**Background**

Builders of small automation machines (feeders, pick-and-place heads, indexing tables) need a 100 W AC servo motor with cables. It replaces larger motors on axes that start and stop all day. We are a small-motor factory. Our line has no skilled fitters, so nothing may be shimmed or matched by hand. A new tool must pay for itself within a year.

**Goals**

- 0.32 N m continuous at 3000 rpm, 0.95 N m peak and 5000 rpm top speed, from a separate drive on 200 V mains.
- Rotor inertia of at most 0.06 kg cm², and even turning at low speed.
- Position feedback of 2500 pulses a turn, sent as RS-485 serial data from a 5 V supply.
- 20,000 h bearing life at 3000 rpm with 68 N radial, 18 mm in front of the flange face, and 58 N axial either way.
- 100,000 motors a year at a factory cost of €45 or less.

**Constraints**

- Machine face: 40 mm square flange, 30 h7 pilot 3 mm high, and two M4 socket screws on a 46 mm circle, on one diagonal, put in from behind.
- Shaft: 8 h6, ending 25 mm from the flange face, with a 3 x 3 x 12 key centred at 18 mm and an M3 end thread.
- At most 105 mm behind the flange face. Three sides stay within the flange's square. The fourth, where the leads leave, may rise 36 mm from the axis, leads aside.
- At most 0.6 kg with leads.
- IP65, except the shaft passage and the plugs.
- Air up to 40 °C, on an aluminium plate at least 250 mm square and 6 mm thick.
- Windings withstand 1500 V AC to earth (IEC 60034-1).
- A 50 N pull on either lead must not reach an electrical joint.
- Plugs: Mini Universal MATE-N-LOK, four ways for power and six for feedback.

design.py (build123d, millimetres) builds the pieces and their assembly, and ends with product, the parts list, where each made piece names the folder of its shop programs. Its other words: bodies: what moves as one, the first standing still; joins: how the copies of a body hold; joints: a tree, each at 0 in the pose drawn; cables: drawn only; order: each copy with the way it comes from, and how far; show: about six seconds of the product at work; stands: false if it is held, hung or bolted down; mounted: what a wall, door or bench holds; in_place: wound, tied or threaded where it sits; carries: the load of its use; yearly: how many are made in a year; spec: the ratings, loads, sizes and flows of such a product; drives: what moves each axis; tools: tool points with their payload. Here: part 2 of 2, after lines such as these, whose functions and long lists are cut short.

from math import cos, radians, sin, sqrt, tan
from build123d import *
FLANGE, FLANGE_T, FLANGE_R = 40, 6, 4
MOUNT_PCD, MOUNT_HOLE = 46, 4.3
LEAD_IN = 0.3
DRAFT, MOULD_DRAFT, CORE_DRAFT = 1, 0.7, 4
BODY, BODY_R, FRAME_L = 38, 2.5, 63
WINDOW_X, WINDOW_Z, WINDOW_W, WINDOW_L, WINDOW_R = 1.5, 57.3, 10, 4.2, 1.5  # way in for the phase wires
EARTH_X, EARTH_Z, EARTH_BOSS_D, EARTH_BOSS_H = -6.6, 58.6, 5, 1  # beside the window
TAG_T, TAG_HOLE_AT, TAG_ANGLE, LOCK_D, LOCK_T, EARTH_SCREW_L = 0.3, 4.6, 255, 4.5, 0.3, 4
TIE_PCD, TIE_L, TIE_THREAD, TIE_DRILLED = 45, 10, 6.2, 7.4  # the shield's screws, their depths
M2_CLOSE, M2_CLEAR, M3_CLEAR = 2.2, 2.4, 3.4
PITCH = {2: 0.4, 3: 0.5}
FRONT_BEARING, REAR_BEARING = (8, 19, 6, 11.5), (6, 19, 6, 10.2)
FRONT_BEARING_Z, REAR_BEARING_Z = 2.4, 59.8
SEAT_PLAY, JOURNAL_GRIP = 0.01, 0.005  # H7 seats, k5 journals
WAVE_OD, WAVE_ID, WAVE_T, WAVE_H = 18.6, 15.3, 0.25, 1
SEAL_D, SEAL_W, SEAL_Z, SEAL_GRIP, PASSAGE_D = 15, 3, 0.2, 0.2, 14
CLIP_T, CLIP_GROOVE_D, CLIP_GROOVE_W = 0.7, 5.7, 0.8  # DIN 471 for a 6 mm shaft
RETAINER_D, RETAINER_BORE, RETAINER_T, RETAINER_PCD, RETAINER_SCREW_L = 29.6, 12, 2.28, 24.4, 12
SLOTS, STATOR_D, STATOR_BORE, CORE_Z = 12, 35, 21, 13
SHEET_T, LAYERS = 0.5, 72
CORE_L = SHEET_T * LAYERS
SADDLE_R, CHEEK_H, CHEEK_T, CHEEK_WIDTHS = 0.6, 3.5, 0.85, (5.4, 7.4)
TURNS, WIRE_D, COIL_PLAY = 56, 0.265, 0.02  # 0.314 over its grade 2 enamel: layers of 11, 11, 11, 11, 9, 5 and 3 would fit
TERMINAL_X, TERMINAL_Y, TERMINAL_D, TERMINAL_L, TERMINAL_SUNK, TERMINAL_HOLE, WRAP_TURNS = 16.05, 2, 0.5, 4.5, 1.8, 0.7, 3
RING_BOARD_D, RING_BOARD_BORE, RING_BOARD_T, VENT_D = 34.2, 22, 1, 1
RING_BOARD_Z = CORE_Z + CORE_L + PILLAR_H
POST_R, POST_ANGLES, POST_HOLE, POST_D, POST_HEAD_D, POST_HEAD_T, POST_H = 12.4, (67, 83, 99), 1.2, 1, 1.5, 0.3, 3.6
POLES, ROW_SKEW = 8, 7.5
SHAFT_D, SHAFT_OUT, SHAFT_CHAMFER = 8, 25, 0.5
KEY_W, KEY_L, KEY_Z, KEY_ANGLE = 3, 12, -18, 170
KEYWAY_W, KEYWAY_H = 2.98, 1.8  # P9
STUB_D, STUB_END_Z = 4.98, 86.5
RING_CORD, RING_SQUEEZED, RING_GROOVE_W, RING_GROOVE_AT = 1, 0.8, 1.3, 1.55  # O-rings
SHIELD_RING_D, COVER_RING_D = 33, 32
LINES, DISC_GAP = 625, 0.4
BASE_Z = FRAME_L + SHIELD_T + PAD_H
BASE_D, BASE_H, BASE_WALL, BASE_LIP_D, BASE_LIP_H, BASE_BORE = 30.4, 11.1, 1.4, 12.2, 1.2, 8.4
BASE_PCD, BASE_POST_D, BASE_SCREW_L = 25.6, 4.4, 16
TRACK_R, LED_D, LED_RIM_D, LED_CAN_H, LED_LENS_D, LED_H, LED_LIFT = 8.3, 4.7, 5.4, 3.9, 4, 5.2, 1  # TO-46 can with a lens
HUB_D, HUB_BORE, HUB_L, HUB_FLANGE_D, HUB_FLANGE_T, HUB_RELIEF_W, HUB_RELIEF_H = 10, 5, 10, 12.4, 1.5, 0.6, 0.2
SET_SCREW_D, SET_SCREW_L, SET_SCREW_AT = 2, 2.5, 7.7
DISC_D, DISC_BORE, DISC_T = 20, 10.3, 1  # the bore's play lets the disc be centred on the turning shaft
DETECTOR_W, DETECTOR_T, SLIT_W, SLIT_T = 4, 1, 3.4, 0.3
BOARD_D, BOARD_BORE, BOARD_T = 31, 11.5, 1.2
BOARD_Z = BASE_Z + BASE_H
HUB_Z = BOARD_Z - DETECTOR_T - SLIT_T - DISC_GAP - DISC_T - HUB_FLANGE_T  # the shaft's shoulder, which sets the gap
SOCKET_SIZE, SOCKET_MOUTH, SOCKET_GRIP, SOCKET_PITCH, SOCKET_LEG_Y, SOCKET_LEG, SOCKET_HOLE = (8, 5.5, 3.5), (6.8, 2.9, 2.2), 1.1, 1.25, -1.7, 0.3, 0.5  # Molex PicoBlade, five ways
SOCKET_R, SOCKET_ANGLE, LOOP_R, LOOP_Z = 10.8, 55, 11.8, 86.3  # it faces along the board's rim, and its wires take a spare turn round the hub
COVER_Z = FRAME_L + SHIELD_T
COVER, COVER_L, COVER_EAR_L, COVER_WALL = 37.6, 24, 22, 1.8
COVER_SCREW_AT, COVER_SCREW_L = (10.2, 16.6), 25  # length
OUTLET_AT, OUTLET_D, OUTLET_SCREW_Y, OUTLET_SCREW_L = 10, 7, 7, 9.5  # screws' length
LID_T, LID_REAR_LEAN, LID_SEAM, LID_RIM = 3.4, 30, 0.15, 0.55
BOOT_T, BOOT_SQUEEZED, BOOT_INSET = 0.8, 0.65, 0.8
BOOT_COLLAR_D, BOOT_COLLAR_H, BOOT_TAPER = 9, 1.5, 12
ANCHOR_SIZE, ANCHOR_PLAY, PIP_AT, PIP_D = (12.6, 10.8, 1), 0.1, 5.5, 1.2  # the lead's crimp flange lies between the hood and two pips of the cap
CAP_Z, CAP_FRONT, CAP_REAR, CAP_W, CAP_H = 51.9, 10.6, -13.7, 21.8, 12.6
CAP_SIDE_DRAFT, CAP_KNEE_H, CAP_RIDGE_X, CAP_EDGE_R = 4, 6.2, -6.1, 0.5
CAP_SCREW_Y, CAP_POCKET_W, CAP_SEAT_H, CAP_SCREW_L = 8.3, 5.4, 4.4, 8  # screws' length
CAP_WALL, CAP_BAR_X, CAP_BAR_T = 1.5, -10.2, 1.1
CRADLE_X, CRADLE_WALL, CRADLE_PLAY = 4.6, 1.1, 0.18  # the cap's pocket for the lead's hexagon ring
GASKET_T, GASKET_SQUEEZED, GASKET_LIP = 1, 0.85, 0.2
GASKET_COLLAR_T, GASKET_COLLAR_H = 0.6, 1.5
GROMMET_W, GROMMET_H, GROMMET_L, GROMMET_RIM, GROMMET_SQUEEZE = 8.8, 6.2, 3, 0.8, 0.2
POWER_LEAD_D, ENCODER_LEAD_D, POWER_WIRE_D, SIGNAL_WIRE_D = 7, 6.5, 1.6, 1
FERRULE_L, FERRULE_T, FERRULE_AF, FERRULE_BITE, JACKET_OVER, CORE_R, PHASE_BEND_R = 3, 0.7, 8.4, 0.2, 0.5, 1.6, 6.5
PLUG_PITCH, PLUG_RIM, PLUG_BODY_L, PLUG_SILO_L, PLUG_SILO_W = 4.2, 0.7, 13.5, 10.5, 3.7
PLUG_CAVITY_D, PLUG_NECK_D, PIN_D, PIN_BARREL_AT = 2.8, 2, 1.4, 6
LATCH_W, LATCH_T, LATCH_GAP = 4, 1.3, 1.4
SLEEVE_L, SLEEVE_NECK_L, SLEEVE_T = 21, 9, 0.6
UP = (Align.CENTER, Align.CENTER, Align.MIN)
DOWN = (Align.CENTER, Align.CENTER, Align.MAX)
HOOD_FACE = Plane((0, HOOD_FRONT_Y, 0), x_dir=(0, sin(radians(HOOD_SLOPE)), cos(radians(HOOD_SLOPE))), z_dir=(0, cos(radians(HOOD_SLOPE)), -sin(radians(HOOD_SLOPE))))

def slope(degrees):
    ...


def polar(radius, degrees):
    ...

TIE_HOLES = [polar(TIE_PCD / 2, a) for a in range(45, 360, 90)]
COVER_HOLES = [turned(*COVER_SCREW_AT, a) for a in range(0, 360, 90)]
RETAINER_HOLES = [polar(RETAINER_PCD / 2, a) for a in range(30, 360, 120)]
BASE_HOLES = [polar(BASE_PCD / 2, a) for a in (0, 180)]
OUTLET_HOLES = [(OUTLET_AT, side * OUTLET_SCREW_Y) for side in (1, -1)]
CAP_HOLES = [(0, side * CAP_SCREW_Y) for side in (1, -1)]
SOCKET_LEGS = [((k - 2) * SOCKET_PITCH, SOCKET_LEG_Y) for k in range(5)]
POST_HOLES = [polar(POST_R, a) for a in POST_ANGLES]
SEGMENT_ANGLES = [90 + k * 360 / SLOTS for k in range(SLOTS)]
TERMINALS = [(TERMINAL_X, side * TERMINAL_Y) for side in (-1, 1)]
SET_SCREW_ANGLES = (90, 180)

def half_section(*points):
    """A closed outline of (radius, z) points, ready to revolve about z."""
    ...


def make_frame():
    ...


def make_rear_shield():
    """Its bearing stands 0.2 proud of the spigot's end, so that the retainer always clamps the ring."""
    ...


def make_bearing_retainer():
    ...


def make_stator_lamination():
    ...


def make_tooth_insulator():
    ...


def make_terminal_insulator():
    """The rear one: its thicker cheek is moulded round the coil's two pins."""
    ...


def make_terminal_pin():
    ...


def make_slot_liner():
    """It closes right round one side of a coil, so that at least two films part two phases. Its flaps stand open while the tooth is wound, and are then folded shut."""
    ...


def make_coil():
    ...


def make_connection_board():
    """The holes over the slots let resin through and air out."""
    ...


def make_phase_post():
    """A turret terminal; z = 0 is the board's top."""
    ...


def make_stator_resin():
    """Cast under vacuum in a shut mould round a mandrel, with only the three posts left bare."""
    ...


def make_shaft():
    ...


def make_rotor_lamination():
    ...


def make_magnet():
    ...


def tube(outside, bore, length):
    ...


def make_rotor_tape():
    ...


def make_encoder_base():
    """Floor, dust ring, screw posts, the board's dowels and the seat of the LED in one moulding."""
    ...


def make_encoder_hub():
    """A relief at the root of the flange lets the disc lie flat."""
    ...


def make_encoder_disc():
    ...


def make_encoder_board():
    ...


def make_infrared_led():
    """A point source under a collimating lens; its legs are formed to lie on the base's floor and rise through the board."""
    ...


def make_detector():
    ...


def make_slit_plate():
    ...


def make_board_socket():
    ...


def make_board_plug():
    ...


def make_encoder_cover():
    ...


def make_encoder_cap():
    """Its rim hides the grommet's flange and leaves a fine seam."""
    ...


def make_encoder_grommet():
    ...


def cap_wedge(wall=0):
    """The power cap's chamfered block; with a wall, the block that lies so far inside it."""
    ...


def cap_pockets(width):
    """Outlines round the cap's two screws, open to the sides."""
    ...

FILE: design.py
def cap_room():
    with BuildPart() as room:
        add(cap_wedge(CAP_WALL))
        extrude(cap_pockets(CAP_POCKET_W + 2), amount=CAP_H, taper=-2 * DRAFT, mode=Mode.SUBTRACT)
        with BuildSketch():
            # a cross bar presses the gasket on the frame, between its window and its joint with the shield
            with Locations((CAP_BAR_X, 0)):
                Rectangle(CAP_BAR_T, CAP_W)
        extrude(amount=CAP_H, taper=-DRAFT, mode=Mode.SUBTRACT)
        # the cradle: two walls keep the lead's hexagon ring from turning, and two shoulders take its pull and push
        with BuildSketch():
            with Locations((CRADLE_X, 0)):
                Rectangle(FERRULE_L + 2 * (CRADLE_PLAY + CRADLE_WALL), FERRULE_AF + 2 * (CRADLE_PLAY + CRADLE_WALL))
        extrude(amount=CAP_H, taper=-MOULD_DRAFT, mode=Mode.SUBTRACT)
        with BuildSketch():
            with Locations((CRADLE_X, 0)):
                Rectangle(FERRULE_L + 2 * CRADLE_PLAY, FERRULE_AF + 2 * CRADLE_PLAY)
        extrude(amount=CAP_H - CAP_WALL, taper=MOULD_DRAFT)
        with BuildSketch(Plane.YZ.offset(CRADLE_X)):
            add(arch((POWER_LEAD_D - GROMMET_W) / 2 + 0.1))
        extrude(amount=FERRULE_L + CRADLE_WALL, both=True)
    return room.part


def arch(grow):
    """The outline of the power grommet, grown by so much, seen along the lead."""
    radius = GROMMET_W / 2 + grow
    with BuildSketch() as outline:
        with BuildLine():
            crown = CenterArc((0, GROMMET_H), radius, CORE_DRAFT, 180 - 2 * CORE_DRAFT)
            foot = (crown @ 0).X + (crown @ 0).Y * slope(CORE_DRAFT)
            Polyline(crown @ 1, (-foot, 0), (foot, 0), crown @ 0)
        make_face()
    return outline.sketch


def cap_gate():
    """The arch in the cap's front wall that presses the grommet down on the lead."""
    with BuildPart() as gate:
        with BuildSketch(Plane.YZ.offset(CAP_FRONT - 2 * CAP_WALL)):
            add(arch(-GROMMET_SQUEEZE))
        extrude(amount=3 * CAP_WALL)
    return gate.part


def make_power_cap():
    with BuildPart() as cap:
        add(cap_wedge())
        add(cap_room(), mode=Mode.SUBTRACT)
        add(cap_gate(), mode=Mode.SUBTRACT)
        with BuildSketch(Plane.XY.offset(CAP_SEAT_H)):
            add(cap_pockets(CAP_POCKET_W))
        extrude(amount=CAP_H, taper=-2 * DRAFT, mode=Mode.SUBTRACT)
        with Locations(*CAP_HOLES):
            Cone(M2_CLEAR / 2 + CAP_SEAT_H * slope(DRAFT), M2_CLEAR / 2, CAP_SEAT_H, align=UP, mode=Mode.SUBTRACT)
    return cap.part


def make_power_grommet():
    """Drawn with z along the lead, from its inner end."""
    rim_l = GROMMET_L - CAP_WALL - LEAD_IN
    with BuildPart() as grommet:
        with BuildSketch():
            add(arch(GROMMET_RIM))
            with Locations((0, CAP_H - CAP_WALL)):
                Rectangle(CAP_W, CAP_H, align=(Align.CENTER, Align.MIN), mode=Mode.SUBTRACT)
        extrude(amount=rim_l)
        extrude(arch(0), amount=GROMMET_L)
        with Locations((0, GROMMET_H)):
            Hole(POWER_LEAD_D / 2)
    return grommet.part


def make_power_gasket():
    """Its collar lines the frame's window as a grommet for the phase wires."""
    with BuildPart() as gasket:
        with BuildSketch():
            with Locations(((CAP_FRONT + CAP_REAR) / 2, 0)):
                RectangleRounded(CAP_FRONT - CAP_REAR + 2 * GASKET_LIP, CAP_W + 2 * GASKET_LIP, 2 * CAP_EDGE_R)
            with Locations((CAP_Z - EARTH_Z, -EARTH_X)):
                Circle(EARTH_BOSS_D / 2 + GASKET_LIP, mode=Mode.SUBTRACT)
            with Locations(*CAP_HOLES):
                Circle(M2_CLEAR / 2, mode=Mode.SUBTRACT)
        extrude(amount=GASKET_T)
        with BuildSketch():
            with Locations((CAP_Z - WINDOW_Z, -WINDOW_X)):
                RectangleRounded(WINDOW_L, WINDOW_W, WINDOW_R)
        extrude(amount=-GASKET_COLLAR_H, taper=CORE_DRAFT)
        with BuildSketch():
            with Locations((CAP_Z - WINDOW_Z, -WINDOW_X)):
                RectangleRounded(WINDOW_L - 2 * GASKET_COLLAR_T, WINDOW_W - 2 * GASKET_COLLAR_T, WINDOW_R - GASKET_COLLAR_T)
        extrude(amount=GASKET_COLLAR_H, both=True, mode=Mode.SUBTRACT)
    return gasket.part


# ---------------------------------------------------------------- bought parts


def bearing_rings(bore, outside, width, inner):
    """A deep-groove ball bearing: the outer ring is drawn with its shields and its row of balls, which runs in the inner ring's groove"""
    pitch, ball = (bore + outside) / 4, (outside - bore) / 8
    with BuildPart() as inner_ring:
        add(tube(inner, bore, width))
        with Locations((0, 0, width / 2)):
            Torus(pitch, ball + SEAT_PLAY, mode=Mode.SUBTRACT)
    with BuildPart() as outer_ring:
        add(tube(outside, inner + 0.5, width))
        chamfer(outer_ring.edges().filter_by(GeomType.CIRCLE).group_by(SortBy.RADIUS)[-1], LEAD_IN)
        with Locations((0, 0, width / 2)):
            Torus(pitch, ball)
    return inner_ring.part, outer_ring.part


def make_wave_washer():
    wave = (WAVE_H - WAVE_T) / 2
    rims = [Edge.make_spline([(*polar(d / 2, a), wave + wave * cos(radians(3 * a))) for a in range(0, 360, 10)], periodic=True) for d in (WAVE_ID, WAVE_OD)]
    with BuildPart() as washer:
        extrude(Face.make_surface_from_curves(*rims), amount=WAVE_T, dir=(0, 0, 1))
    return washer.part


def make_lip_seal():
    shaft, rim = SHAFT_D / 2 - SEAL_GRIP, (SEAL_D + SEAL_GRIP) / 2
    with BuildPart() as seal:
        revolve(half_section(
            (shaft + 0.8, 0), (rim, 0), (rim, SEAL_W - LEAD_IN), (rim - LEAD_IN, SEAL_W), (rim - 1, SEAL_W), (rim - 1, 1), (shaft + 1.4, 1),
            (shaft + 1.2, SEAL_W - LEAD_IN), (shaft + 0.5, SEAL_W - LEAD_IN), (shaft, SEAL_W - 1)), Axis.Z)
    return seal.part


def make_circlip():
    inner = CLIP_GROOVE_D / 2
    with BuildPart() as clip:
        with BuildSketch():
            with Locations((0, 0.25)):
                Circle(inner + 1.05)
            Rectangle(6.3, inner + 2.7, align=(Align.CENTER, Align.MAX))
            Circle(inner + 2.7, mode=Mode.INTERSECT)
            Circle(inner, mode=Mode.SUBTRACT)
            Rectangle(1.5, 4 * inner, align=(Align.CENTER, Align.MAX), mode=Mode.SUBTRACT)
            with Locations((1.95, -3.9), (-1.95, -3.9)):
                Circle(0.6, mode=Mode.SUBTRACT)
        extrude(amount=CLIP_T)
    return clip.part


def o_ring(bore):
    with BuildPart() as ring:
        Torus((bore + RING_CORD) / 2, RING_CORD / 2)
    return ring.part


def make_key():
    with BuildPart() as key:
        with BuildSketch():
            SlotOverall(KEY_L, KEY_W)
        extrude(amount=KEY_W)
        chamfer(key.edges().group_by(Axis.Z)[0] + key.edges().group_by(Axis.Z)[-1], 0.2)
    return key.part


def make_earth_tag():
    with BuildPart() as tag:
        with BuildSketch():
            Circle(2.1)
            SlotCenterPoint((TAG_HOLE_AT / 2, 0), (TAG_HOLE_AT, 0), 2.2)
            Circle(1.1, mode=Mode.SUBTRACT)
            with Locations((TAG_HOLE_AT, 0)):
                Circle(0.5, mode=Mode.SUBTRACT)
        extrude(amount=TAG_T)
    return tag.part


def make_lock_washer():
    with BuildPart() as washer:
        with BuildSketch():
            Circle(LOCK_D / 2)
            Circle(M2_CLOSE / 2, mode=Mode.SUBTRACT)
            with PolarLocations(LOCK_D / 2, 6):
                Rectangle(1.2, 0.9, mode=Mode.SUBTRACT)
        extrude(amount=LOCK_T)
    return washer.part


def make_power_ferrule():
    """A ring crimped to a hexagon on the lead's jacket."""
    with BuildPart() as ring:
        with BuildSketch():
            RegularPolygon(FERRULE_AF / 2, 6, major_radius=False, rotation=90)
            Circle(POWER_LEAD_D / 2 - FERRULE_BITE, mode=Mode.SUBTRACT)
        extrude(amount=FERRULE_L / 2, both=True)
    return ring.part


def make_encoder_ferrule():
    """An oblong flange with a sleeve that is crimped on the lead's jacket."""
    bore = ENCODER_LEAD_D / 2 - FERRULE_BITE
    with BuildPart() as flange:
        with BuildSketch():
            RectangleRounded(*ANCHOR_SIZE[:2], 1)
        extrude(amount=-ANCHOR_SIZE[2])
        Cylinder(bore + FERRULE_T, ANCHOR_SIZE[2] + FERRULE_L, align=DOWN)
        Hole(bore)
    return flange.part


def pan_screw(d, length, head=(4, 1.6), point=0.25):
    """A pan head with a cross recess."""
    with BuildPart() as screw:
        Cylinder(head[0] / 2, head[1], align=UP)
        fillet(screw.edges().group_by(Axis.Z)[-1], 0.55 * head[1])
        revolve(half_section((0, 0), (0, -length), (max(d / 2 - point, 0.2), -length), (d / 2, point - length), (d / 2, 0)), Axis.Z)
        with BuildSketch(Plane.XY.offset(head[1])):
            Rectangle(1.1 * d, 0.3 * d)
            Rectangle(0.3 * d, 1.1 * d)
        extrude(amount=-0.65 * head[1], taper=8, mode=Mode.SUBTRACT)
    return screw.part


def socket_screw(section, top, key, depth):
    """A screw of that half section, with a hexagon socket for that key."""
    with BuildPart() as screw:
        revolve(half_section(*section), Axis.Z)
        with BuildSketch(Plane.XY.offset(top)):
            RegularPolygon(key / 2, 6, major_radius=False)
        extrude(amount=-depth, mode=Mode.SUBTRACT)
    return screw.part


def make_shield_screw():
    return socket_screw([(0, -TIE_L), (1.15, -TIE_L), (1.5, 0.35 - TIE_L), (1.5, 0), (2.75, 0), (2.75, 2.7), (2.5, 3), (0, 3)], 3, 2.5, 1.65)


def make_retainer_screw():
    return socket_screw([(0, -RETAINER_SCREW_L), (0.8, -RETAINER_SCREW_L), (1, 0.2 - RETAINER_SCREW_L), (1, -1.24), (2.24, 0), (0, 0)], 0, 1.3, 0.9)


def make_set_screw():
    return socket_screw([(0, -SET_SCREW_L), (0.75, -SET_SCREW_L), (SET_SCREW_D / 2, 0.25 - SET_SCREW_L), (SET_SCREW_D / 2, 0), (0, 0)], 0, 0.9, 1)


def plug_ways(columns):
    return [((k - (columns - 1) / 2) * PLUG_PITCH, side * PLUG_PITCH / 2) for side in (1, -1) for k in range(columns)]


def plug_housing(columns):
    """Two rows of keyed silos on a block, with a rocking latch between two guards; the wires enter at z = 0."""
    top, length = PLUG_PITCH + PLUG_RIM, PLUG_BODY_L + PLUG_SILO_L
    with BuildPart() as plug:
        with BuildSketch():
            RectangleRounded(columns * PLUG_PITCH + 2 * PLUG_RIM, 2 * top, 0.6)
        extrude(amount=PLUG_BODY_L)
        with BuildSketch(Plane.XY.offset(PLUG_BODY_L)):
            for k, way in enumerate(plug_ways(columns)):
                with Locations(way):
                    RectangleRounded(PLUG_SILO_W, PLUG_SILO_W, 1.2 if k % 3 else 0.4)
        extrude(amount=PLUG_SILO_L)
        chamfer([e for face in plug.faces().group_by(Axis.Z)[-1] for e in face.edges()], LEAD_IN)
        low, high = top + LATCH_GAP, top + LATCH_GAP + LATCH_T
        with BuildSketch(Plane.ZY):
            with BuildLine():
                Polyline((3.5, low), (9.5, low), (9.5, top), (11.5, top), (11.5, low), (18, low), (18, top + 0.2), (19, top + 0.2), (21, high - 0.6), (21, high), (4, high), close=True)
            make_face()
        extrude(amount=LATCH_W / 2, both=True)
        with Locations((LATCH_W / 2 + 1.2, top, 0), (-LATCH_W / 2 - 1.2, top, 0)):
            Box(1, LATCH_GAP - 0.4, PLUG_BODY_L - 2, align=(Align.CENTER, Align.MIN, Align.MIN))
        with Locations(*plug_ways(columns)):
            Cylinder(PLUG_NECK_D / 2, length, align=UP, mode=Mode.SUBTRACT)
            Cylinder(PLUG_CAVITY_D / 2, PLUG_BODY_L - 2, align=UP, mode=Mode.SUBTRACT)
            with Locations((0, 0, PLUG_BODY_L)):
                Cylinder(PLUG_CAVITY_D / 2, PLUG_SILO_L, align=UP, mode=Mode.SUBTRACT)
    return plug.part


def make_plug_pin():
    """A crimp pin: its collar stops behind the housing's neck, and its lances spring out in front of it."""
    pin, neck, collar, end = PIN_D / 2, PLUG_NECK_D / 2, PLUG_CAVITY_D / 2 - 0.08, PLUG_BODY_L + PLUG_SILO_L - 2
    with BuildPart() as contact:
        revolve(half_section(
            (0, PIN_BARREL_AT), (neck, PIN_BARREL_AT), (neck, PLUG_BODY_L - 3), (collar, PLUG_BODY_L - 3), (collar, PLUG_BODY_L - 2), (neck, PLUG_BODY_L - 2),
            (neck, PLUG_BODY_L), (collar, PLUG_BODY_L), (pin, PLUG_BODY_L + 2.5), (pin, end - 0.7), (0.2, end), (0, end)), Axis.Z)
    return contact.part


def heat_shrink(lead, bundle):
    """A sleeve shrunk over the jacket's end and down onto the bundle of wires; z = 0 is the jacket's end."""
    with BuildPart() as sleeve:
        revolve(half_section(
            (lead / 2, -SLEEVE_L), (lead / 2 + SLEEVE_T, 0.5 - SLEEVE_L), (lead / 2 + SLEEVE_T, 0.3), (bundle / 2 + SLEEVE_T, 2), (bundle / 2 + SLEEVE_T, SLEEVE_NECK_L),
            (bundle / 2, SLEEVE_NECK_L), (bundle / 2, 1.5), (lead / 2, 0)), Axis.Z)
    return sleeve.part


# ---------------------------------------------------------------- places

AXIS_H = FLANGE / 2
FRONT, REAR, TOP = (1, 0, 0), (-1, 0, 0), (0, 0, 1)
MOTOR = Plane((0, 0, AXIS_H), x_dir=(0, -1, 0), z_dir=REAR).location
ROTOR = MOTOR * Rot(0, 0, KEY_ANGLE)
HOOD = MOTOR * Pos(0, 0, COVER_Z) * HOOD_FACE.location
CAP = Pos(-CAP_Z, 0, AXIS_H + BODY / 2 + GASKET_SQUEEZED)
EARTH = Pos(-EARTH_Z, -EARTH_X, AXIS_H + BODY / 2 + EARTH_BOSS_H) * Rot(0, 0, TAG_ANGLE)
SEGMENTS = [MOTOR * Rot(0, 0, a) * Pos(0, 0, CORE_Z + CORE_L / 2) for a in SEGMENT_ANGLES]
MAGNETS = [ROTOR * Rot(0, 0, (row - 0.5) * ROW_SKEW + k * 360 / POLES) * Pos(0, 0, CORE_Z + CORE_L * (1 + 2 * row) / 4) for row in (0, 1) for k in range(POLES)]
SET_SCREWS = [ROTOR * Rot(0, 0, a) * Pos(STUB_D / 2 + SET_SCREW_L, 0, HUB_Z + SET_SCREW_AT) * Rot(0, 90, 0) for a in SET_SCREW_ANGLES]
SOCKET = MOTOR * Rot(0, 0, SOCKET_ANGLE) * Pos(SOCKET_R, 0, BOARD_Z + BOARD_T) * Rot(0, 0, 180)
FLIP = Rot(180, 0, 0)
PACKS = [ROTOR * Pos(0, 0, CORE_Z + CORE_L / 2) * end for end in (FLIP, Pos())]


def aimed(origin, along, up=TOP):
    return Plane(origin, x_dir=Vector(up).cross(Vector(along)), z_dir=along).location


POWER_SLEEVE = aimed((1.1, -69.3, 7.4), (-19, -8.5, -0.8))
ENCODER_SLEEVE = aimed((14.6, -75.8, 12.6), (-19.5, -13.6, -3.6))
POWER_PLUG = aimed((-21.8, -85, 6), (-22.5, -5, -1.2), (0, 0.1, 1))
ENCODER_PLUG = aimed((-7.6, -98.6, 12.6), (-19.5, -13, -5.8), (-0.5, 0.38, 0.75))
POWER_WAYS, ENCODER_WAYS = plug_ways(2), plug_ways(3)[:5]


def spot(place, x=0, y=0, z=0):
    return (place * Pos(x, y, z)).position


def way(place, x=0, y=0, z=1):
    return (spot(place, x, y, z) - spot(place)).normalized()


if __name__ == "__main__":
    lamination, liner, coil, terminal, post = make_stator_lamination(), make_slot_liner(), make_coil(), make_terminal_pin(), make_phase_post()
    front_insulator, rear_insulator = make_tooth_insulator(), make_terminal_insulator()
    rotor_lamination, magnet, pin = make_rotor_lamination(), make_magnet(), make_plug_pin()
    front_inner, front_outer = bearing_rings(*FRONT_BEARING)
    rear_inner, rear_outer = bearing_rings(*REAR_BEARING)
    shield_screw, retainer_screw, set_screw = make_shield_screw(), make_retainer_screw(), make_set_screw()
    cover_screw, board_screw, cap_screw = pan_screw(2, COVER_SCREW_L), pan_screw(2, BASE_SCREW_L), pan_screw(2, CAP_SCREW_L)
    outlet_screw = pan_screw(2.2, OUTLET_SCREW_L, (4.2, 1.8), 1.7)
    assembly = Compound(children=[
        MOTOR * make_frame(),  # Frame-1
        MOTOR * Pos(0, 0, FRAME_L) * make_rear_shield(),  # Rear shield-1
        MOTOR * Pos(0, 0, FRAME_L - RING_GROOVE_AT) * o_ring(SHIELD_RING_D),  # Shield O-ring-1
        *[MOTOR * Pos(x, y, COVER_Z) * shield_screw for x, y in TIE_HOLES],  # Shield screw
        *[place * Pos(0, 0, k * SHEET_T - CORE_L / 2) * lamination for place in SEGMENTS for k in range(LAYERS)],  # Stator lamination
        *[place * FLIP * Pos(0, 0, CORE_L / 2) * front_insulator for place in SEGMENTS],  # Tooth insulator
        *[place * Pos(0, 0, CORE_L / 2) * rear_insulator for place in SEGMENTS],  # Terminal insulator
        *[place * Pos(x, y, CORE_L / 2 + CHEEK_H - TERMINAL_SUNK) * terminal for place in SEGMENTS for x, y in TERMINALS],  # Terminal pin
        *[place * side * liner for place in SEGMENTS for side in (Pos(), FLIP)],  # Slot liner
        *[place * coil for place in SEGMENTS],  # Coil
        MOTOR * Pos(0, 0, RING_BOARD_Z) * make_connection_board(),  # Connection board-1
        *[MOTOR * Pos(x, y, RING_BOARD_Z + RING_BOARD_T) * post for x, y in POST_HOLES],  # Phase post
        MOTOR * Pos(0, 0, CORE_Z + CORE_L / 2) * make_stator_resin(),  # Stator resin-1
        ROTOR * make_shaft(),  # Shaft-1
        ROTOR * Pos(SHAFT_D / 2 - KEYWAY_H, 0, KEY_Z) * Rot(0, 90, 0) * make_key(),  # Key-1
        *[place * Pos(0, 0, k * SHEET_T) * rotor_lamination for place in PACKS for k in range(LAYERS // 2)],  # Rotor lamination
        *[place * magnet for place in MAGNETS],  # Magnet
        ROTOR * Pos(0, 0, CORE_Z) * make_rotor_tape(),  # Rotor tape-1
        MOTOR * Pos(0, 0, FRONT_BEARING_Z) * front_inner,  # Front bearing inner ring-1
        MOTOR * Pos(0, 0, FRONT_BEARING_Z) * front_outer,  # Front bearing outer ring-1
        MOTOR * Pos(0, 0, REAR_BEARING_Z) * rear_inner,  # Rear bearing inner ring-1
        MOTOR * Pos(0, 0, REAR_BEARING_Z) * rear_outer,  # Rear bearing outer ring-1
        MOTOR * Pos(0, 0, FRONT_BEARING_Z - WAVE_H) * make_wave_washer(),  # Wave washer-1
        MOTOR * Pos(0, 0, SEAL_Z - SEAL_W) * make_lip_seal(),  # Lip seal-1
        ROTOR * Pos(0, 0, REAR_BEARING_Z + REAR_BEARING[2]) * make_circlip(),  # Circlip-1
        MOTOR * Pos(0, 0, REAR_BEARING_Z - RETAINER_T) * make_bearing_retainer(),  # Bearing retainer-1
        *[MOTOR * Pos(x, y, BASE_Z) * retainer_screw for x, y in RETAINER_HOLES],  # Retainer screw
        MOTOR * Pos(0, 0, BASE_Z) * make_encoder_base(),  # Encoder base-1
        MOTOR * Pos(0, -TRACK_R, BASE_Z + BASE_WALL) * make_infrared_led(),  # Infrared LED-1
        ROTOR * Pos(0, 0, HUB_Z) * make_encoder_hub(),  # Encoder hub-1
        ROTOR * Pos(0, 0, HUB_Z + HUB_FLANGE_T) * make_encoder_disc(),  # Encoder disc-1
        *[place * set_screw for place in SET_SCREWS],  # Set screw
        MOTOR * Pos(0, 0, BOARD_Z) * make_encoder_board(),  # Encoder board-1
        MOTOR * Pos(0, -TRACK_R, BOARD_Z) * make_detector(),  # Detector-1
        MOTOR * Pos(0, -TRACK_R, BOARD_Z - DETECTOR_T) * make_slit_plate(),  # Slit plate-1
        SOCKET * make_board_socket(),  # Board socket-1
        SOCKET * make_board_plug(),  # Board plug-1
        *[MOTOR * Pos(x, y, BOARD_Z + BOARD_T) * board_screw for x, y in BASE_HOLES],  # Board screw
        MOTOR * Pos(0, 0, COVER_Z + RING_SQUEEZED / 2) * o_ring(COVER_RING_D),  # Cover O-ring-1
        MOTOR * Pos(0, 0, COVER_Z) * make_encoder_cover(),  # Encoder cover-1
        *[MOTOR * Pos(x, y, COVER_Z + COVER_EAR_L) * cover_screw for x, y in COVER_HOLES],  # Cover screw
        HOOD * Pos(OUTLET_AT, 0) * make_encoder_ferrule(),  # Encoder ferrule-1
        HOOD * make_encoder_grommet(),  # Encoder grommet-1
        HOOD * Pos(0, 0, LID_SEAM) * make_encoder_cap(),  # Encoder cap-1
        *[HOOD * Pos(x, y, LID_SEAM + LID_T) * outlet_screw for x, y in OUTLET_HOLES],  # Encoder cap screw
        EARTH * Pos(0, 0, TAG_T) * make_lock_washer(),  # Lock washer-1
        EARTH * make_earth_tag(),  # Earth tag-1
        EARTH * Pos(0, 0, TAG_T + LOCK_T) * pan_screw(2, EARTH_SCREW_L),  # Earth screw-1
        CAP * Pos(0, 0, -GASKET_SQUEEZED) * make_power_gasket(),  # Power gasket-1
        CAP * Plane.YZ.offset(CAP_FRONT - GROMMET_L).location * make_power_grommet(),  # Power grommet-1
        CAP * Plane.YZ.offset(CRADLE_X).location * Pos(0, GROMMET_H) * make_power_ferrule(),  # Power ferrule-1
        CAP * make_power_cap(),  # Power cap-1
        *[CAP * Pos(x, y, CAP_SEAT_H) * cap_screw for x, y in CAP_HOLES],  # Power cap screw
        POWER_SLEEVE * heat_shrink(POWER_LEAD_D, 4.4),  # Power sleeve-1
        ENCODER_SLEEVE * heat_shrink(ENCODER_LEAD_D, 4.4),  # Encoder sleeve-1
        POWER_PLUG * plug_housing(2),  # Power plug-1
        ENCODER_PLUG * plug_housing(3),  # Encoder plug-1
        *[POWER_PLUG * Pos(x, y) * pin for x, y in POWER_WAYS],  # Power pin
        *[ENCODER_PLUG * Pos(x, y) * pin for x, y in ENCODER_WAYS],  # Encoder pin
    ])


# ---------------------------------------------------------------- wiring


def cable(d, finish, *stations):
    """A cable through stations of (point, direction)."""
    return {"d": d, "finish": finish, "through": [["housing", list(point), list(Vector(direction).normalized())] for point, direction in stations]}


def along(curve, steps, start=0, end=1):
    return [(curve @ t, curve % t) for t in (start + (end - start) * k / steps for k in range(steps + 1))]


def lead(d, points, start, sleeve):
    """A jacket that runs straight through its grommet, loops round, and ends in its sleeve."""
    loop = Edge.make_spline([*map(Vector, points[1:]), spot(sleeve, z=-SLEEVE_L)], [Vector(start), way(sleeve)], scale=False)
    return cable(d, "#25272f rubber", (points[0], start), *along(loop, 24), (spot(sleeve), way(sleeve)))


def free_length(sleeve, at, plug, cavity):
    """The curve of a wire between its sleeve and its plug."""
    return Edge.make_spline([spot(sleeve, *at, SLEEVE_NECK_L), spot(plug, *cavity)], [way(sleeve), way(plug)])


def fan_out(d, finish, sleeve, at, plug, cavity):
    """A wire from the jacket's end to its crimp pin."""
    return cable(d, finish, (spot(sleeve, *at), way(sleeve)), *along(free_length(sleeve, at, plug, cavity), 4), (spot(plug, *cavity, PIN_BARREL_AT), way(plug)))


def phase_wire(finish, post, core):
    """From its post up through the frame's window, and forward into the power lead's jacket."""
    start, end = spot(MOTOR, post[0], post[1] + POST_D, WINDOW_Z), JACKET_END + Vector(0, *core)
    window = Vector(start.X, start.Y, end.Z - PHASE_BEND_R)
    bend = Edge.make_bezier(window, window + Vector(TOP) * 0.6 * PHASE_BEND_R, end + Vector(REAR) * 0.6 * PHASE_BEND_R, end)
    return cable(POWER_WIRE_D, finish, (start, TOP), *along(bend, 6))


def earth_wire(finish):
    """It loops round behind the phase wires, and so is the last to come taut."""
    points = [JACKET_END + Vector(0, 0, CORE_R), *[spot(CAP, *at) for at in EARTH_LOOP], spot(EARTH, TAG_HOLE_AT, 0, TAG_T + POWER_WIRE_D / 2)]
    return cable(POWER_WIRE_D, finish, *along(Edge.make_spline(points, [REAR, Vector(EARTH_LANDING).normalized()], scale=False), 10))


def signal_wire(finish, k):
    """From the board's plug once round the hub's guard and up the hood's throat: enough to plug it in with the cover 35 mm off."""
    across = SOCKET_LEGS[k][0]
    start = spot(SOCKET, across, SOCKET_SIZE[1] / 2 + SOCKET_GRIP, SOCKET_SIZE[2] / 2)
    turn = [spot(MOTOR, *polar(LOOP_R - across, a), LOOP_Z) for a in range(-15, -181, -55)]
    rise = [spot(MOTOR, x + across * dx, y + across * dy, z) for x, y, z, dx, dy in LOOP_RISE]
    path = Edge.make_spline([start, *turn, *rise, HOOD_JACKET_END + way(MOTOR, 1, 0, 0) * across * 0.9], [way(SOCKET, 0, 1, 0), way(HOOD)], scale=False)
    return cable(SIGNAL_WIRE_D, finish, *along(path, 20))


JACKET_END = spot(CAP, CRADLE_X - FERRULE_L / 2 - JACKET_OVER, 0, GROMMET_H)
HOOD_JACKET_END = spot(HOOD, OUTLET_AT, 0, -ANCHOR_SIZE[2] - FERRULE_L - JACKET_OVER)
EARTH_LOOP, EARTH_LANDING = [(-3.6, -1.4, 8.4), (-7.6, -0.9, 5.8)], (0.7, 1, -1)
LOOP_RISE = [(-7.6, 7.4, 86.6, 0.85, -0.45), (-0.3, 15.7, 82.6, 0.95, 0)]
POWER_WIRES = ["red plastic", "white plastic", "black plastic", "green plastic"]
SIGNAL_WIRES = ["#7fb2e5 plastic", "#6b3a8c plastic", "white plastic", "black plastic", "black plastic"]
POWER_CORES = [(0.9, 0.9), (-0.9, 0.9), (-0.9, -0.9), (0.9, -0.9)]
POWER_CAVITIES = [POWER_WAYS[k] for k in (1, 0, 2, 3)]
MARKED = free_length(POWER_SLEEVE, POWER_CORES[1], POWER_PLUG, POWER_CAVITIES[1])
POWER_PATH = [JACKET_END, spot(CAP, CAP_FRONT, 0, GROMMET_H), (-35, 0, 47), (-29, 0, 49.8), (-22.9, 0, 54.2), (-12.6, 0, 61.8), (-2.4, 0, 66.6), (8, 0, 68.3), (20.2, -0.2, 67),
              (33, -2.2, 61), (44.5, -8.4, 50.5), (50.4, -16.3, 39), (50.9, -25.1, 29), (46.9, -35.1, 20), (39.3, -45.4, 14), (30.1, -54.2, 10.2)]

ENCODER_PATH = [HOOD_JACKET_END, spot(HOOD, OUTLET_AT, 0, BOOT_T + BOOT_COLLAR_H), (-70, 0, 55.6), (-62.5, 0, 60.7), (-46.9, -1, 68), (-30.5, -2, 74.2), (-16.3, -3, 77.8),
                (-4.4, -4, 79.2), (11.8, -5.6, 79), (27.8, -9.1, 74.8), (41.8, -14.3, 66), (52.2, -22.7, 53), (55.2, -32.7, 41), (52.6, -42.7, 31), (45.1, -52.8, 23)]

# Supply: a separate drive feeds both plugs; it holds the fuses and the overload guard, and its stop circuit and dynamic brake cut and short the three phases.
#   Motor rail, 200 V PWM, 1.1 A rated and 3.3 A peak: power plug (9 A a pin), 0.5 mm2 wires U red, V white, W black, three posts, connection board, terminal pins, four coils a phase in star.
#   Earth: power plug, green wire, tag screwed to the frame under a captive toothed washer.
#   Encoder rail, 5 V, 0.1 A: encoder plug, white and black wires, board socket; it feeds the LED, the detector, the counter and the line driver.
#   Position: detector with its interpolator, counter, RS-485 pair light blue and violet, to the drive's encoder input; the second black wire is the shield.
CABLES = [
    lead(POWER_LEAD_D, POWER_PATH, FRONT, POWER_SLEEVE),
    lead(ENCODER_LEAD_D, ENCODER_PATH, way(HOOD), ENCODER_SLEEVE),
    *[phase_wire(finish, post, polar(CORE_R, a)) for finish, post, a in zip(POWER_WIRES, POST_HOLES, (180, 270, 0))],
    earth_wire(POWER_WIRES[3]),
    *[fan_out(POWER_WIRE_D, finish, POWER_SLEEVE, at, POWER_PLUG, cavity) for finish, at, cavity in zip(POWER_WIRES, POWER_CORES, POWER_CAVITIES)],
    cable(POWER_WIRE_D + 1, "#f5a80f plastic", *along(MARKED, 1, 0.18, 0.42)),  # the marker sleeve on the V wire
    *[signal_wire(finish, k) for k, finish in enumerate(SIGNAL_WIRES)],
    *[fan_out(SIGNAL_WIRE_D, finish, ENCODER_SLEEVE, polar(1.2, 110 - 72 * k), ENCODER_PLUG, cavity) for k, (finish, cavity) in enumerate(zip(SIGNAL_WIRES, ENCODER_WAYS))],
]


# ---------------------------------------------------------------- product


def copies(name, last, first=1):
    return [f"{name}-{k}" for k in range(first, last + 1)]


def put(names, come_from=None, travel=0):
    step = {"put": [names] if isinstance(names, str) else names}
    return step | {"from": list(come_from), "travel": travel} if come_from else step


def stack(segment):
    return copies("Stator lamination", (segment + 1) * LAYERS, segment * LAYERS + 1)


def pack(name, sheets, come_from):
    """The die stacks the sheets as it blanks them, so that they leave the press as one pack."""
    return {"group": name, "steps": [put(sheets[0]), *[put(sheet, come_from, 2) for sheet in sheets[1:]]]}


def pinned_insulator(k):
    """It leaves the mould with its pins in."""
    return {"group": f"pinned insulator {k + 1}", "steps": [put(f"Terminal insulator-{k + 1}"), put(copies("Terminal pin", 2 * k + 2, 2 * k + 1), REAR, 4)]}


def wound_segment(k):
    """Cap the pack's ends, line the tooth, wind it from pin to pin and fold the liners shut."""
    return {"group": f"segment {k + 1}", "steps": [
        put(f"@stator pack {k + 1}"), put(f"@pinned insulator {k + 1}", REAR, 4), put(f"Tooth insulator-{k + 1}", FRONT, 4),
        put(f"Slot liner-{2 * k + 1}", way(SEGMENTS[k], 0, 1, 0), 5), put(f"Slot liner-{2 * k + 2}", way(SEGMENTS[k], 0, -1, 0), 5),
        {"put": [f"Coil-{k + 1}"], "in_place": "wound"}]}


def tapped(d, start, end):
    return {"male": False, "d": d, "pitch": PITCH[d], "from": list(start), "to": list(end)}


def made(folder, material, finish, **more):
    return {"folder": folder, "material": material, "finish": finish, **more}


def bought(name, material, finish, grams, **more):
    return {"bought": name, "material": material, "finish": finish, "grams": grams, **more}


CAST, BLACK, IVORY = "#98959b aluminium", "#26272f plastic", "#f2ead6 plastic"
RESIN, STEEL_SHEET = "PBT-GF30 V0", "electrical steel M400-50A"
FOUR_WAYS, SIX_WAYS = [f"Mini Universal MATE-N-LOK plug with crimp pins, {ways} ways, 600 V, 9 A" for ways in (4, 6)]
SEMS = f"pan head screw with captive toothed washer, JIS B 1188 M2 x {EARTH_SCREW_L}"
READER = "six-channel photodiode array with its slit plate aligned and bonded on, 4-fold interpolator, 5 V, DFN-8 4 x 4"
BOARD_CONNECTOR = "Molex PicoBlade connector, 5 ways, side entry, through-hole, 1 A"
ROTOR_STACK, FRONT_RINGS, REAR_RINGS = copies("Rotor lamination", LAYERS), *[[f"{end} bearing {ring} ring-1" for ring in ("inner", "outer")] for end in ("Front", "Rear")]
ROTOR_PACKS = ROTOR_STACK[:LAYERS // 2], ROTOR_STACK[LAYERS // 2:]

product = {
    "name": "AC servo motor, 100 W, 40 mm flange",
    "yearly": 100000,
    "pieces": {
        "Frame": made("frame", "aluminium A380", CAST, threads=[
            *[tapped(3, (x, y, FRAME_L), (x, y, FRAME_L - TIE_THREAD)) for x, y in TIE_HOLES],
            *[tapped(2, (y, BODY / 2, CAP_Z), (y, BODY / 2 - 4, CAP_Z)) for _, y in CAP_HOLES],
            tapped(2, (EARTH_X, BODY / 2 + EARTH_BOSS_H, EARTH_Z), (EARTH_X, BODY / 2 - 3, EARTH_Z))]),
        "Rear shield": made("rear_shield", "aluminium A380", CAST),
        "Bearing retainer": made("bearing_retainer", "steel DC01", "zinc steel"),
        "Stator lamination": made("stator_lamination", STEEL_SHEET, "grey steel"),
        "Tooth insulator": made("tooth_insulator", RESIN, "#e8e2d0 plastic"),
        "Terminal insulator": made("terminal_insulator", RESIN, "#e8e2d0 plastic"),
        "Slot liner": made("slot_liner", "PET", "white plastic", set=True),
        "Connection board": made("connection_board", "FR4", "green plastic"),
        "Shaft": made("shaft", "steel C45", "steel"),
        "Rotor lamination": made("rotor_lamination", STEEL_SHEET, "grey steel"),
        "Encoder base": made("encoder_base", RESIN, "black plastic"),
        "Encoder hub": made("encoder_hub", "aluminium 6061-T6", "aluminium"),
        "Encoder board": made("encoder_board", "FR4", "green plastic"),
        "Encoder cover": made("encoder_cover", RESIN, BLACK),
        "Encoder cap": made("encoder_cap", RESIN, BLACK),
        "Encoder grommet": made("encoder_grommet", "rubber NBR", "black rubber"),
        "Power cap": made("power_cap", RESIN, BLACK),
        "Power gasket": made("power_gasket", "silicone", "white plastic"),
        "Power grommet": made("power_grommet", "rubber NBR", "black rubber"),
        "Coil": bought(f"enamelled copper wire {WIRE_D} mm, grade 2, class F, {TURNS} turns, 1.6 ohm", "copper", "copper", 2.6),
        "Terminal pin": bought(f"coil former terminal pin {TERMINAL_D} x {TERMINAL_L}", "phosphor bronze, tinned", "tinned", 0.008),
        "Phase post": bought(f"turret solder terminal for a {POST_HOLE} mm hole, {POST_H} high, 5 A", "brass, tinned", "tinned", 0.04),
        "Stator resin": bought("filled epoxy casting resin, class F", "epoxy resin", "clear", 7),
        "Magnet": bought("arc magnet NdFeB N42SH, R10 x R7.7 x 17.9, nickel plated", "neodymium", "nickel", 1.8),
        "Rotor tape": bought("glass-fibre banding tape 0.1 mm, resin impregnated", "glass fibre", "#d9c27a plastic", 0.4),
        "Front bearing inner ring": {"bought": "BEARING 698"},
        "Front bearing outer ring": {"bought": "BEARING 698"},
        "Rear bearing inner ring": {"bought": "BEARING 626"},
        "Rear bearing outer ring": {"bought": "BEARING 626"},
        "Wave washer": bought("wave spring washer for a 19 mm bearing seat, 18.6 x 15.3 x 0.25, 1.9 high when free, 25 N at 1.0", "spring steel", "bright steel", 0.17, flexible=True),
        "Circlip": bought("shaft circlip DIN 471 6 x 0.7, groove 5.7 x 0.8", "spring steel", "blackened spring steel", 0.14, flexible=True),
        "Lip seal": bought("rotary shaft seal G 8 x 15 x 3, springless, nbr", "rubber", "black rubber", 0.8),
        "Key": bought("parallel key DIN6885 A 3 x 3 x 12, steel C45", "steel C45", "bright steel", 0.8),
        "Shield O-ring": {"bought": f"ORING {SHIELD_RING_D}x{RING_CORD}"},
        "Cover O-ring": {"bought": f"ORING {COVER_RING_D}x{RING_CORD}"},
        "Encoder disc": bought(f"glass code disc {DISC_D} x {DISC_BORE} x {DISC_T}, {LINES} lines with index and commutation tracks and a centring ring", "glass", "clear", 0.6),
        "Infrared LED": bought("point-source infrared LED with collimating lens, TO-46, 850 nm, beam within 2 degrees, 20 mA, formed legs", "steel", "nickel", 0.3),
        "Detector": bought(READER, "epoxy", "black plastic", 0.05),
        "Slit plate": bought(READER, "glass", "clear", 0.01),
        "Board socket": bought(BOARD_CONNECTOR, "PA6", "#efe8d2 plastic", 0.1),
        "Board plug": bought(BOARD_CONNECTOR, "PA6", "white plastic", 0.05),
        "Earth tag": bought("solder tag M2, 7.8 long", "brass, tinned", "tinned", 0.05),
        "Lock washer": bought(SEMS, "spring steel", "zinc steel", 0.03),
        "Power ferrule": bought("hexagon crimp ring for 7 mm cable, 8.4 across flats, 3 long", "brass, tinned", "tinned", 0.7),
        "Encoder ferrule": bought("crimp flange for 6.5 mm cable, 12.6 x 10.8, 4 long", "brass, tinned", "tinned", 1.3),
        "Power sleeve": bought("heat-shrink sleeve 9.5 mm, 30 long", "polyolefin", "#25272f rubber", 0.5),
        "Encoder sleeve": bought("heat-shrink sleeve 8 mm, 30 long", "polyolefin", "#25272f rubber", 0.5),
        "Power plug": bought(FOUR_WAYS, "PA6", IVORY, 1.7),
        "Power pin": bought(FOUR_WAYS, "brass, tinned", "tinned", 0.15),
        "Encoder plug": bought(SIX_WAYS, "PA6", IVORY, 2.3),
        "Encoder pin": bought(SIX_WAYS, "brass, tinned", "tinned", 0.15),
        "Shield screw": {"bought": f"ISO4762 M3x{TIE_L}", "finish": "blackened steel"},
        "Retainer screw": {"bought": f"ISO10642 M2x{RETAINER_SCREW_L}"},
        "Set screw": {"bought": f"ISO4026 M{SET_SCREW_D}x{SET_SCREW_L}", "finish": "blackened steel"},
        "Board screw": {"bought": f"ISO7045 M2x{BASE_SCREW_L}"},
        "Cover screw": bought(f"cross-recessed pan head screw JIS B 1111 M2 x {COVER_SCREW_L}", "steel", "blackened steel", 0.7,
                              threads=[{"male": True, "d": 2, "pitch": PITCH[2], "from": [0, 0, 0], "to": [0, 0, -COVER_SCREW_L]}]),
        "Encoder cap screw": {"bought": f"TAPPING 2.2x{OUTLET_SCREW_L}", "finish": "blackened steel"},
        "Power cap screw": {"bought": f"ISO7045 M2x{CAP_SCREW_L}", "finish": "blackened steel"},
        "Earth screw": bought(SEMS, "steel", "zinc steel", 0.2, threads=[{"male": True, "d": 2, "pitch": PITCH[2], "from": [0, 0, 0], "to": [0, 0, -EARTH_SCREW_L]}]),
    },
    "bodies": {
        "housing": ["Frame-1"],
        "rotor": ["Shaft-1", "Key-1", *ROTOR_STACK, *copies("Magnet", 2 * POLES), "Rotor tape-1", FRONT_RINGS[0], REAR_RINGS[0], "Circlip-1", "Encoder hub-1", "Encoder disc-1", *copies("Set screw", 2)],
    },
    "joins": [
        *[[a, b, "press"] for sheets in (*map(stack, range(SLOTS)), *ROTOR_PACKS) for a, b in zip(sheets, sheets[1:])],
        ["Stator resin-1", "Frame-1", "press"],
        *[[name, "Stator resin-1", "glue"] for name in (
            "Connection board-1", *[stack(k)[-1] for k in range(SLOTS)], *copies("Tooth insulator", SLOTS), *copies("Terminal insulator", SLOTS), *copies("Coil", SLOTS))],
        *[[pin, f"{name}-{k // 2 + 1}", how] for k, pin in enumerate(copies("Terminal pin", 2 * SLOTS)) for name, how in (("Terminal insulator", "overmould"), ("Coil", "solder"))],
        *[[name, "Connection board-1", "solder"] for name in (*copies("Terminal pin", 2 * SLOTS), *copies("Phase post", len(POST_HOLES)))],
        *[[name, "Shaft-1", "press"] for name in (*ROTOR_STACK, FRONT_RINGS[0], REAR_RINGS[0], "Key-1")],
        *[[name, ROTOR_STACK[LAYERS * (1 + 2 * (k // POLES)) // 4], "glue"] for k, name in enumerate(copies("Magnet", 2 * POLES))],
        *[["Rotor tape-1", name, "glue"] for name in copies("Magnet", 2 * POLES)],
        ["Lip seal-1", "Frame-1", "press"],
        ["Encoder disc-1", "Encoder hub-1", "glue"],
        ["Infrared LED-1", "Encoder base-1", "glue"],
        # thread-locking compound
        *[[name, "Encoder hub-1", "glue"] for name in copies("Set screw", 2)],
        *[[name, "Bearing retainer-1", "glue"] for name in copies("Retainer screw", 3)],
        *[[name, "Frame-1", "glue"] for name in copies("Power cap screw", 2)],
        *[[name, "Rear shield-1", "glue"] for name in copies("Board screw", 2)],
        ["Slit plate-1", "Detector-1", "glue"],
        *[[name, "Encoder board-1", "solder"] for name in ("Detector-1", "Infrared LED-1", "Board socket-1")],
    ],
    "joints": [{"name": "shaft", "type": "hinge", "on": "housing", "moves": "rotor", "at": [0, 0, AXIS_H], "axis": list(FRONT)}],
    # 0.3 N m an ampere; 3000 rpm rated, 5000 rpm at most
    "drives": [{"joint": "shaft", "by": ["Coil-1", "Magnet-1"], "rated": 0.32, "peak": 0.95, "speed": 30000, "brake": False}],
    "tools": [{"on": "Shaft-1", "at": [-KEY_Z, 0, AXIS_H], "payload_kg": 6.9}],
    "cables": CABLES,
    "order": [
        put("Frame-1"),
        *[pack(f"stator pack {k + 1}", stack(k), REAR) for k in range(SLOTS)],
        *[pinned_insulator(k) for k in range(SLOTS)],
        *[wound_segment(k) for k in range(SLOTS)],
        {"group": "star board", "steps": [put("Connection board-1"), put(copies("Phase post", len(POST_HOLES)), REAR, 4)]},
        # the segments close round the mould's mandrel, where the board is soldered on; the casing makes them one body, which is flash-tested before it goes into the frame
        {"group": "stator", "steps": [
            put("@segment 1"), *[put(f"@segment {k}", REAR, 48) for k in range(2, SLOTS + 1)],
            put("@star board", REAR, 5), {"put": ["Stator resin-1"], "in_place": "poured"}]},
        put("@stator", REAR, 60),
        # the earth goes on first; the phase wires then come down through the window and are soldered round their posts, 5 mm inside the open end
        put("Power gasket-1", TOP, 8), put("Earth tag-1", TOP, 5), put(["Earth screw-1", "Lock washer-1"], TOP, 8),
        put("Wave washer-1", REAR, 65),
        {"group": "rear end", "steps": [
            put("Rear shield-1"), put(REAR_RINGS, FRONT, 8), put("Bearing retainer-1", FRONT, 5), put(copies("Retainer screw", 3), REAR, 15), put("Shield O-ring-1", FRONT, 5)]},
        pack("front pack", ROTOR_PACKS[0], FRONT), pack("rear pack", ROTOR_PACKS[1], REAR),
        {"group": "rotor", "steps": [
            put("Shaft-1"), put("@front pack", REAR, 76), put("@rear pack", REAR, 58),
            *[put(name, way(place, 1, 0, 0), 5) for name, place in zip(copies("Magnet", 2 * POLES), MAGNETS)],
            {"put": ["Rotor tape-1"], "in_place": "wound"}, put(FRONT_RINGS, FRONT, 36), put("@rear end", REAR, 32), put("Circlip-1", REAR, 24)]},
        put("@rotor", REAR, 92),
        put(copies("Shield screw", 4), REAR, 14),
        put("Power ferrule-1", TOP, 8), put("Power grommet-1", TOP, 8), put("Power cap-1", TOP, 15),
        put(copies("Power cap screw", 2), TOP, 18),
        put("Encoder base-1", REAR, 20), put("Infrared LED-1", REAR, 18),
        put("Encoder hub-1", REAR, 12), *[put(name, way(place), 5) for name, place in zip(copies("Set screw", 2), SET_SCREWS)],
        # the disc lies on wet UV adhesive: with the rotor locked by direct current it is turned to its index, then centred within 0.003 under a camera as the shaft turns, and cured
        put("Encoder disc-1", REAR, 10),
        # the board's plug is on the encoder lead, which is passed through the hood, and goes in while the cover is still off
        {"group": "reader", "steps": [put("Encoder board-1"), put(["Detector-1", "Slit plate-1"], FRONT, 3), put(["Board socket-1", "Board plug-1"], REAR, 4)]},
        put("@reader", REAR, 10),
        put(copies("Board screw", 2), REAR, 18),
        put("Cover O-ring-1", REAR, 22), put("Encoder cover-1", REAR, 24), put(copies("Cover screw", 4), REAR, 28),
        put("Encoder ferrule-1", way(HOOD), 8), put("Encoder grommet-1", way(HOOD), 8), put("Encoder cap-1", way(HOOD), 8), put(copies("Encoder cap screw", 2), way(HOOD), 12),
        put("Lip seal-1", FRONT, 27), put("Key-1", way(ROTOR, 1, 0, 0), 5),
        # sleeves and ferrules are on the leads before these are fitted
        put("Power sleeve-1", way(POWER_SLEEVE), 30), put("Encoder sleeve-1", way(ENCODER_SLEEVE), 30),
        put(["Power plug-1", *copies("Power pin", len(POWER_WAYS))], way(POWER_PLUG), 10),
        put(["Encoder plug-1", *copies("Encoder pin", len(ENCODER_WAYS))], way(ENCODER_PLUG), 10),
    ],
    "show": [
        *[{"move": {"shaft": angle}, "seconds": 0.5} for angle in (90, 180, 270, 360)],
        {"move": {"shaft": 1440}, "seconds": 2, "steady": True},
        {"move": {"shaft": 0}, "seconds": 2},
    ],
    "stands": False,
    "mounted": ["Frame-1"],
    "carries": [{"on": ["Shaft-1"], "newtons": 68}],
    "spec": {
        "grams": 500,
        "volts": 200, "watts": 100, "ip": 65,  # the plugs and the shaft's passage are outside the IP rating
        "mates": [["Frame-1", f"PCD {MOUNT_PCD}"], ["Shaft-1", "M3"]],
        "loads": [*[{"on": "Shaft-1", "newtons": 58, "way": list(thrust), "at": [SHAFT_OUT, 0, AXIS_H]} for thrust in (REAR, FRONT)], {"joint": "shaft", "newton_metres": 0.95}],
    },
}
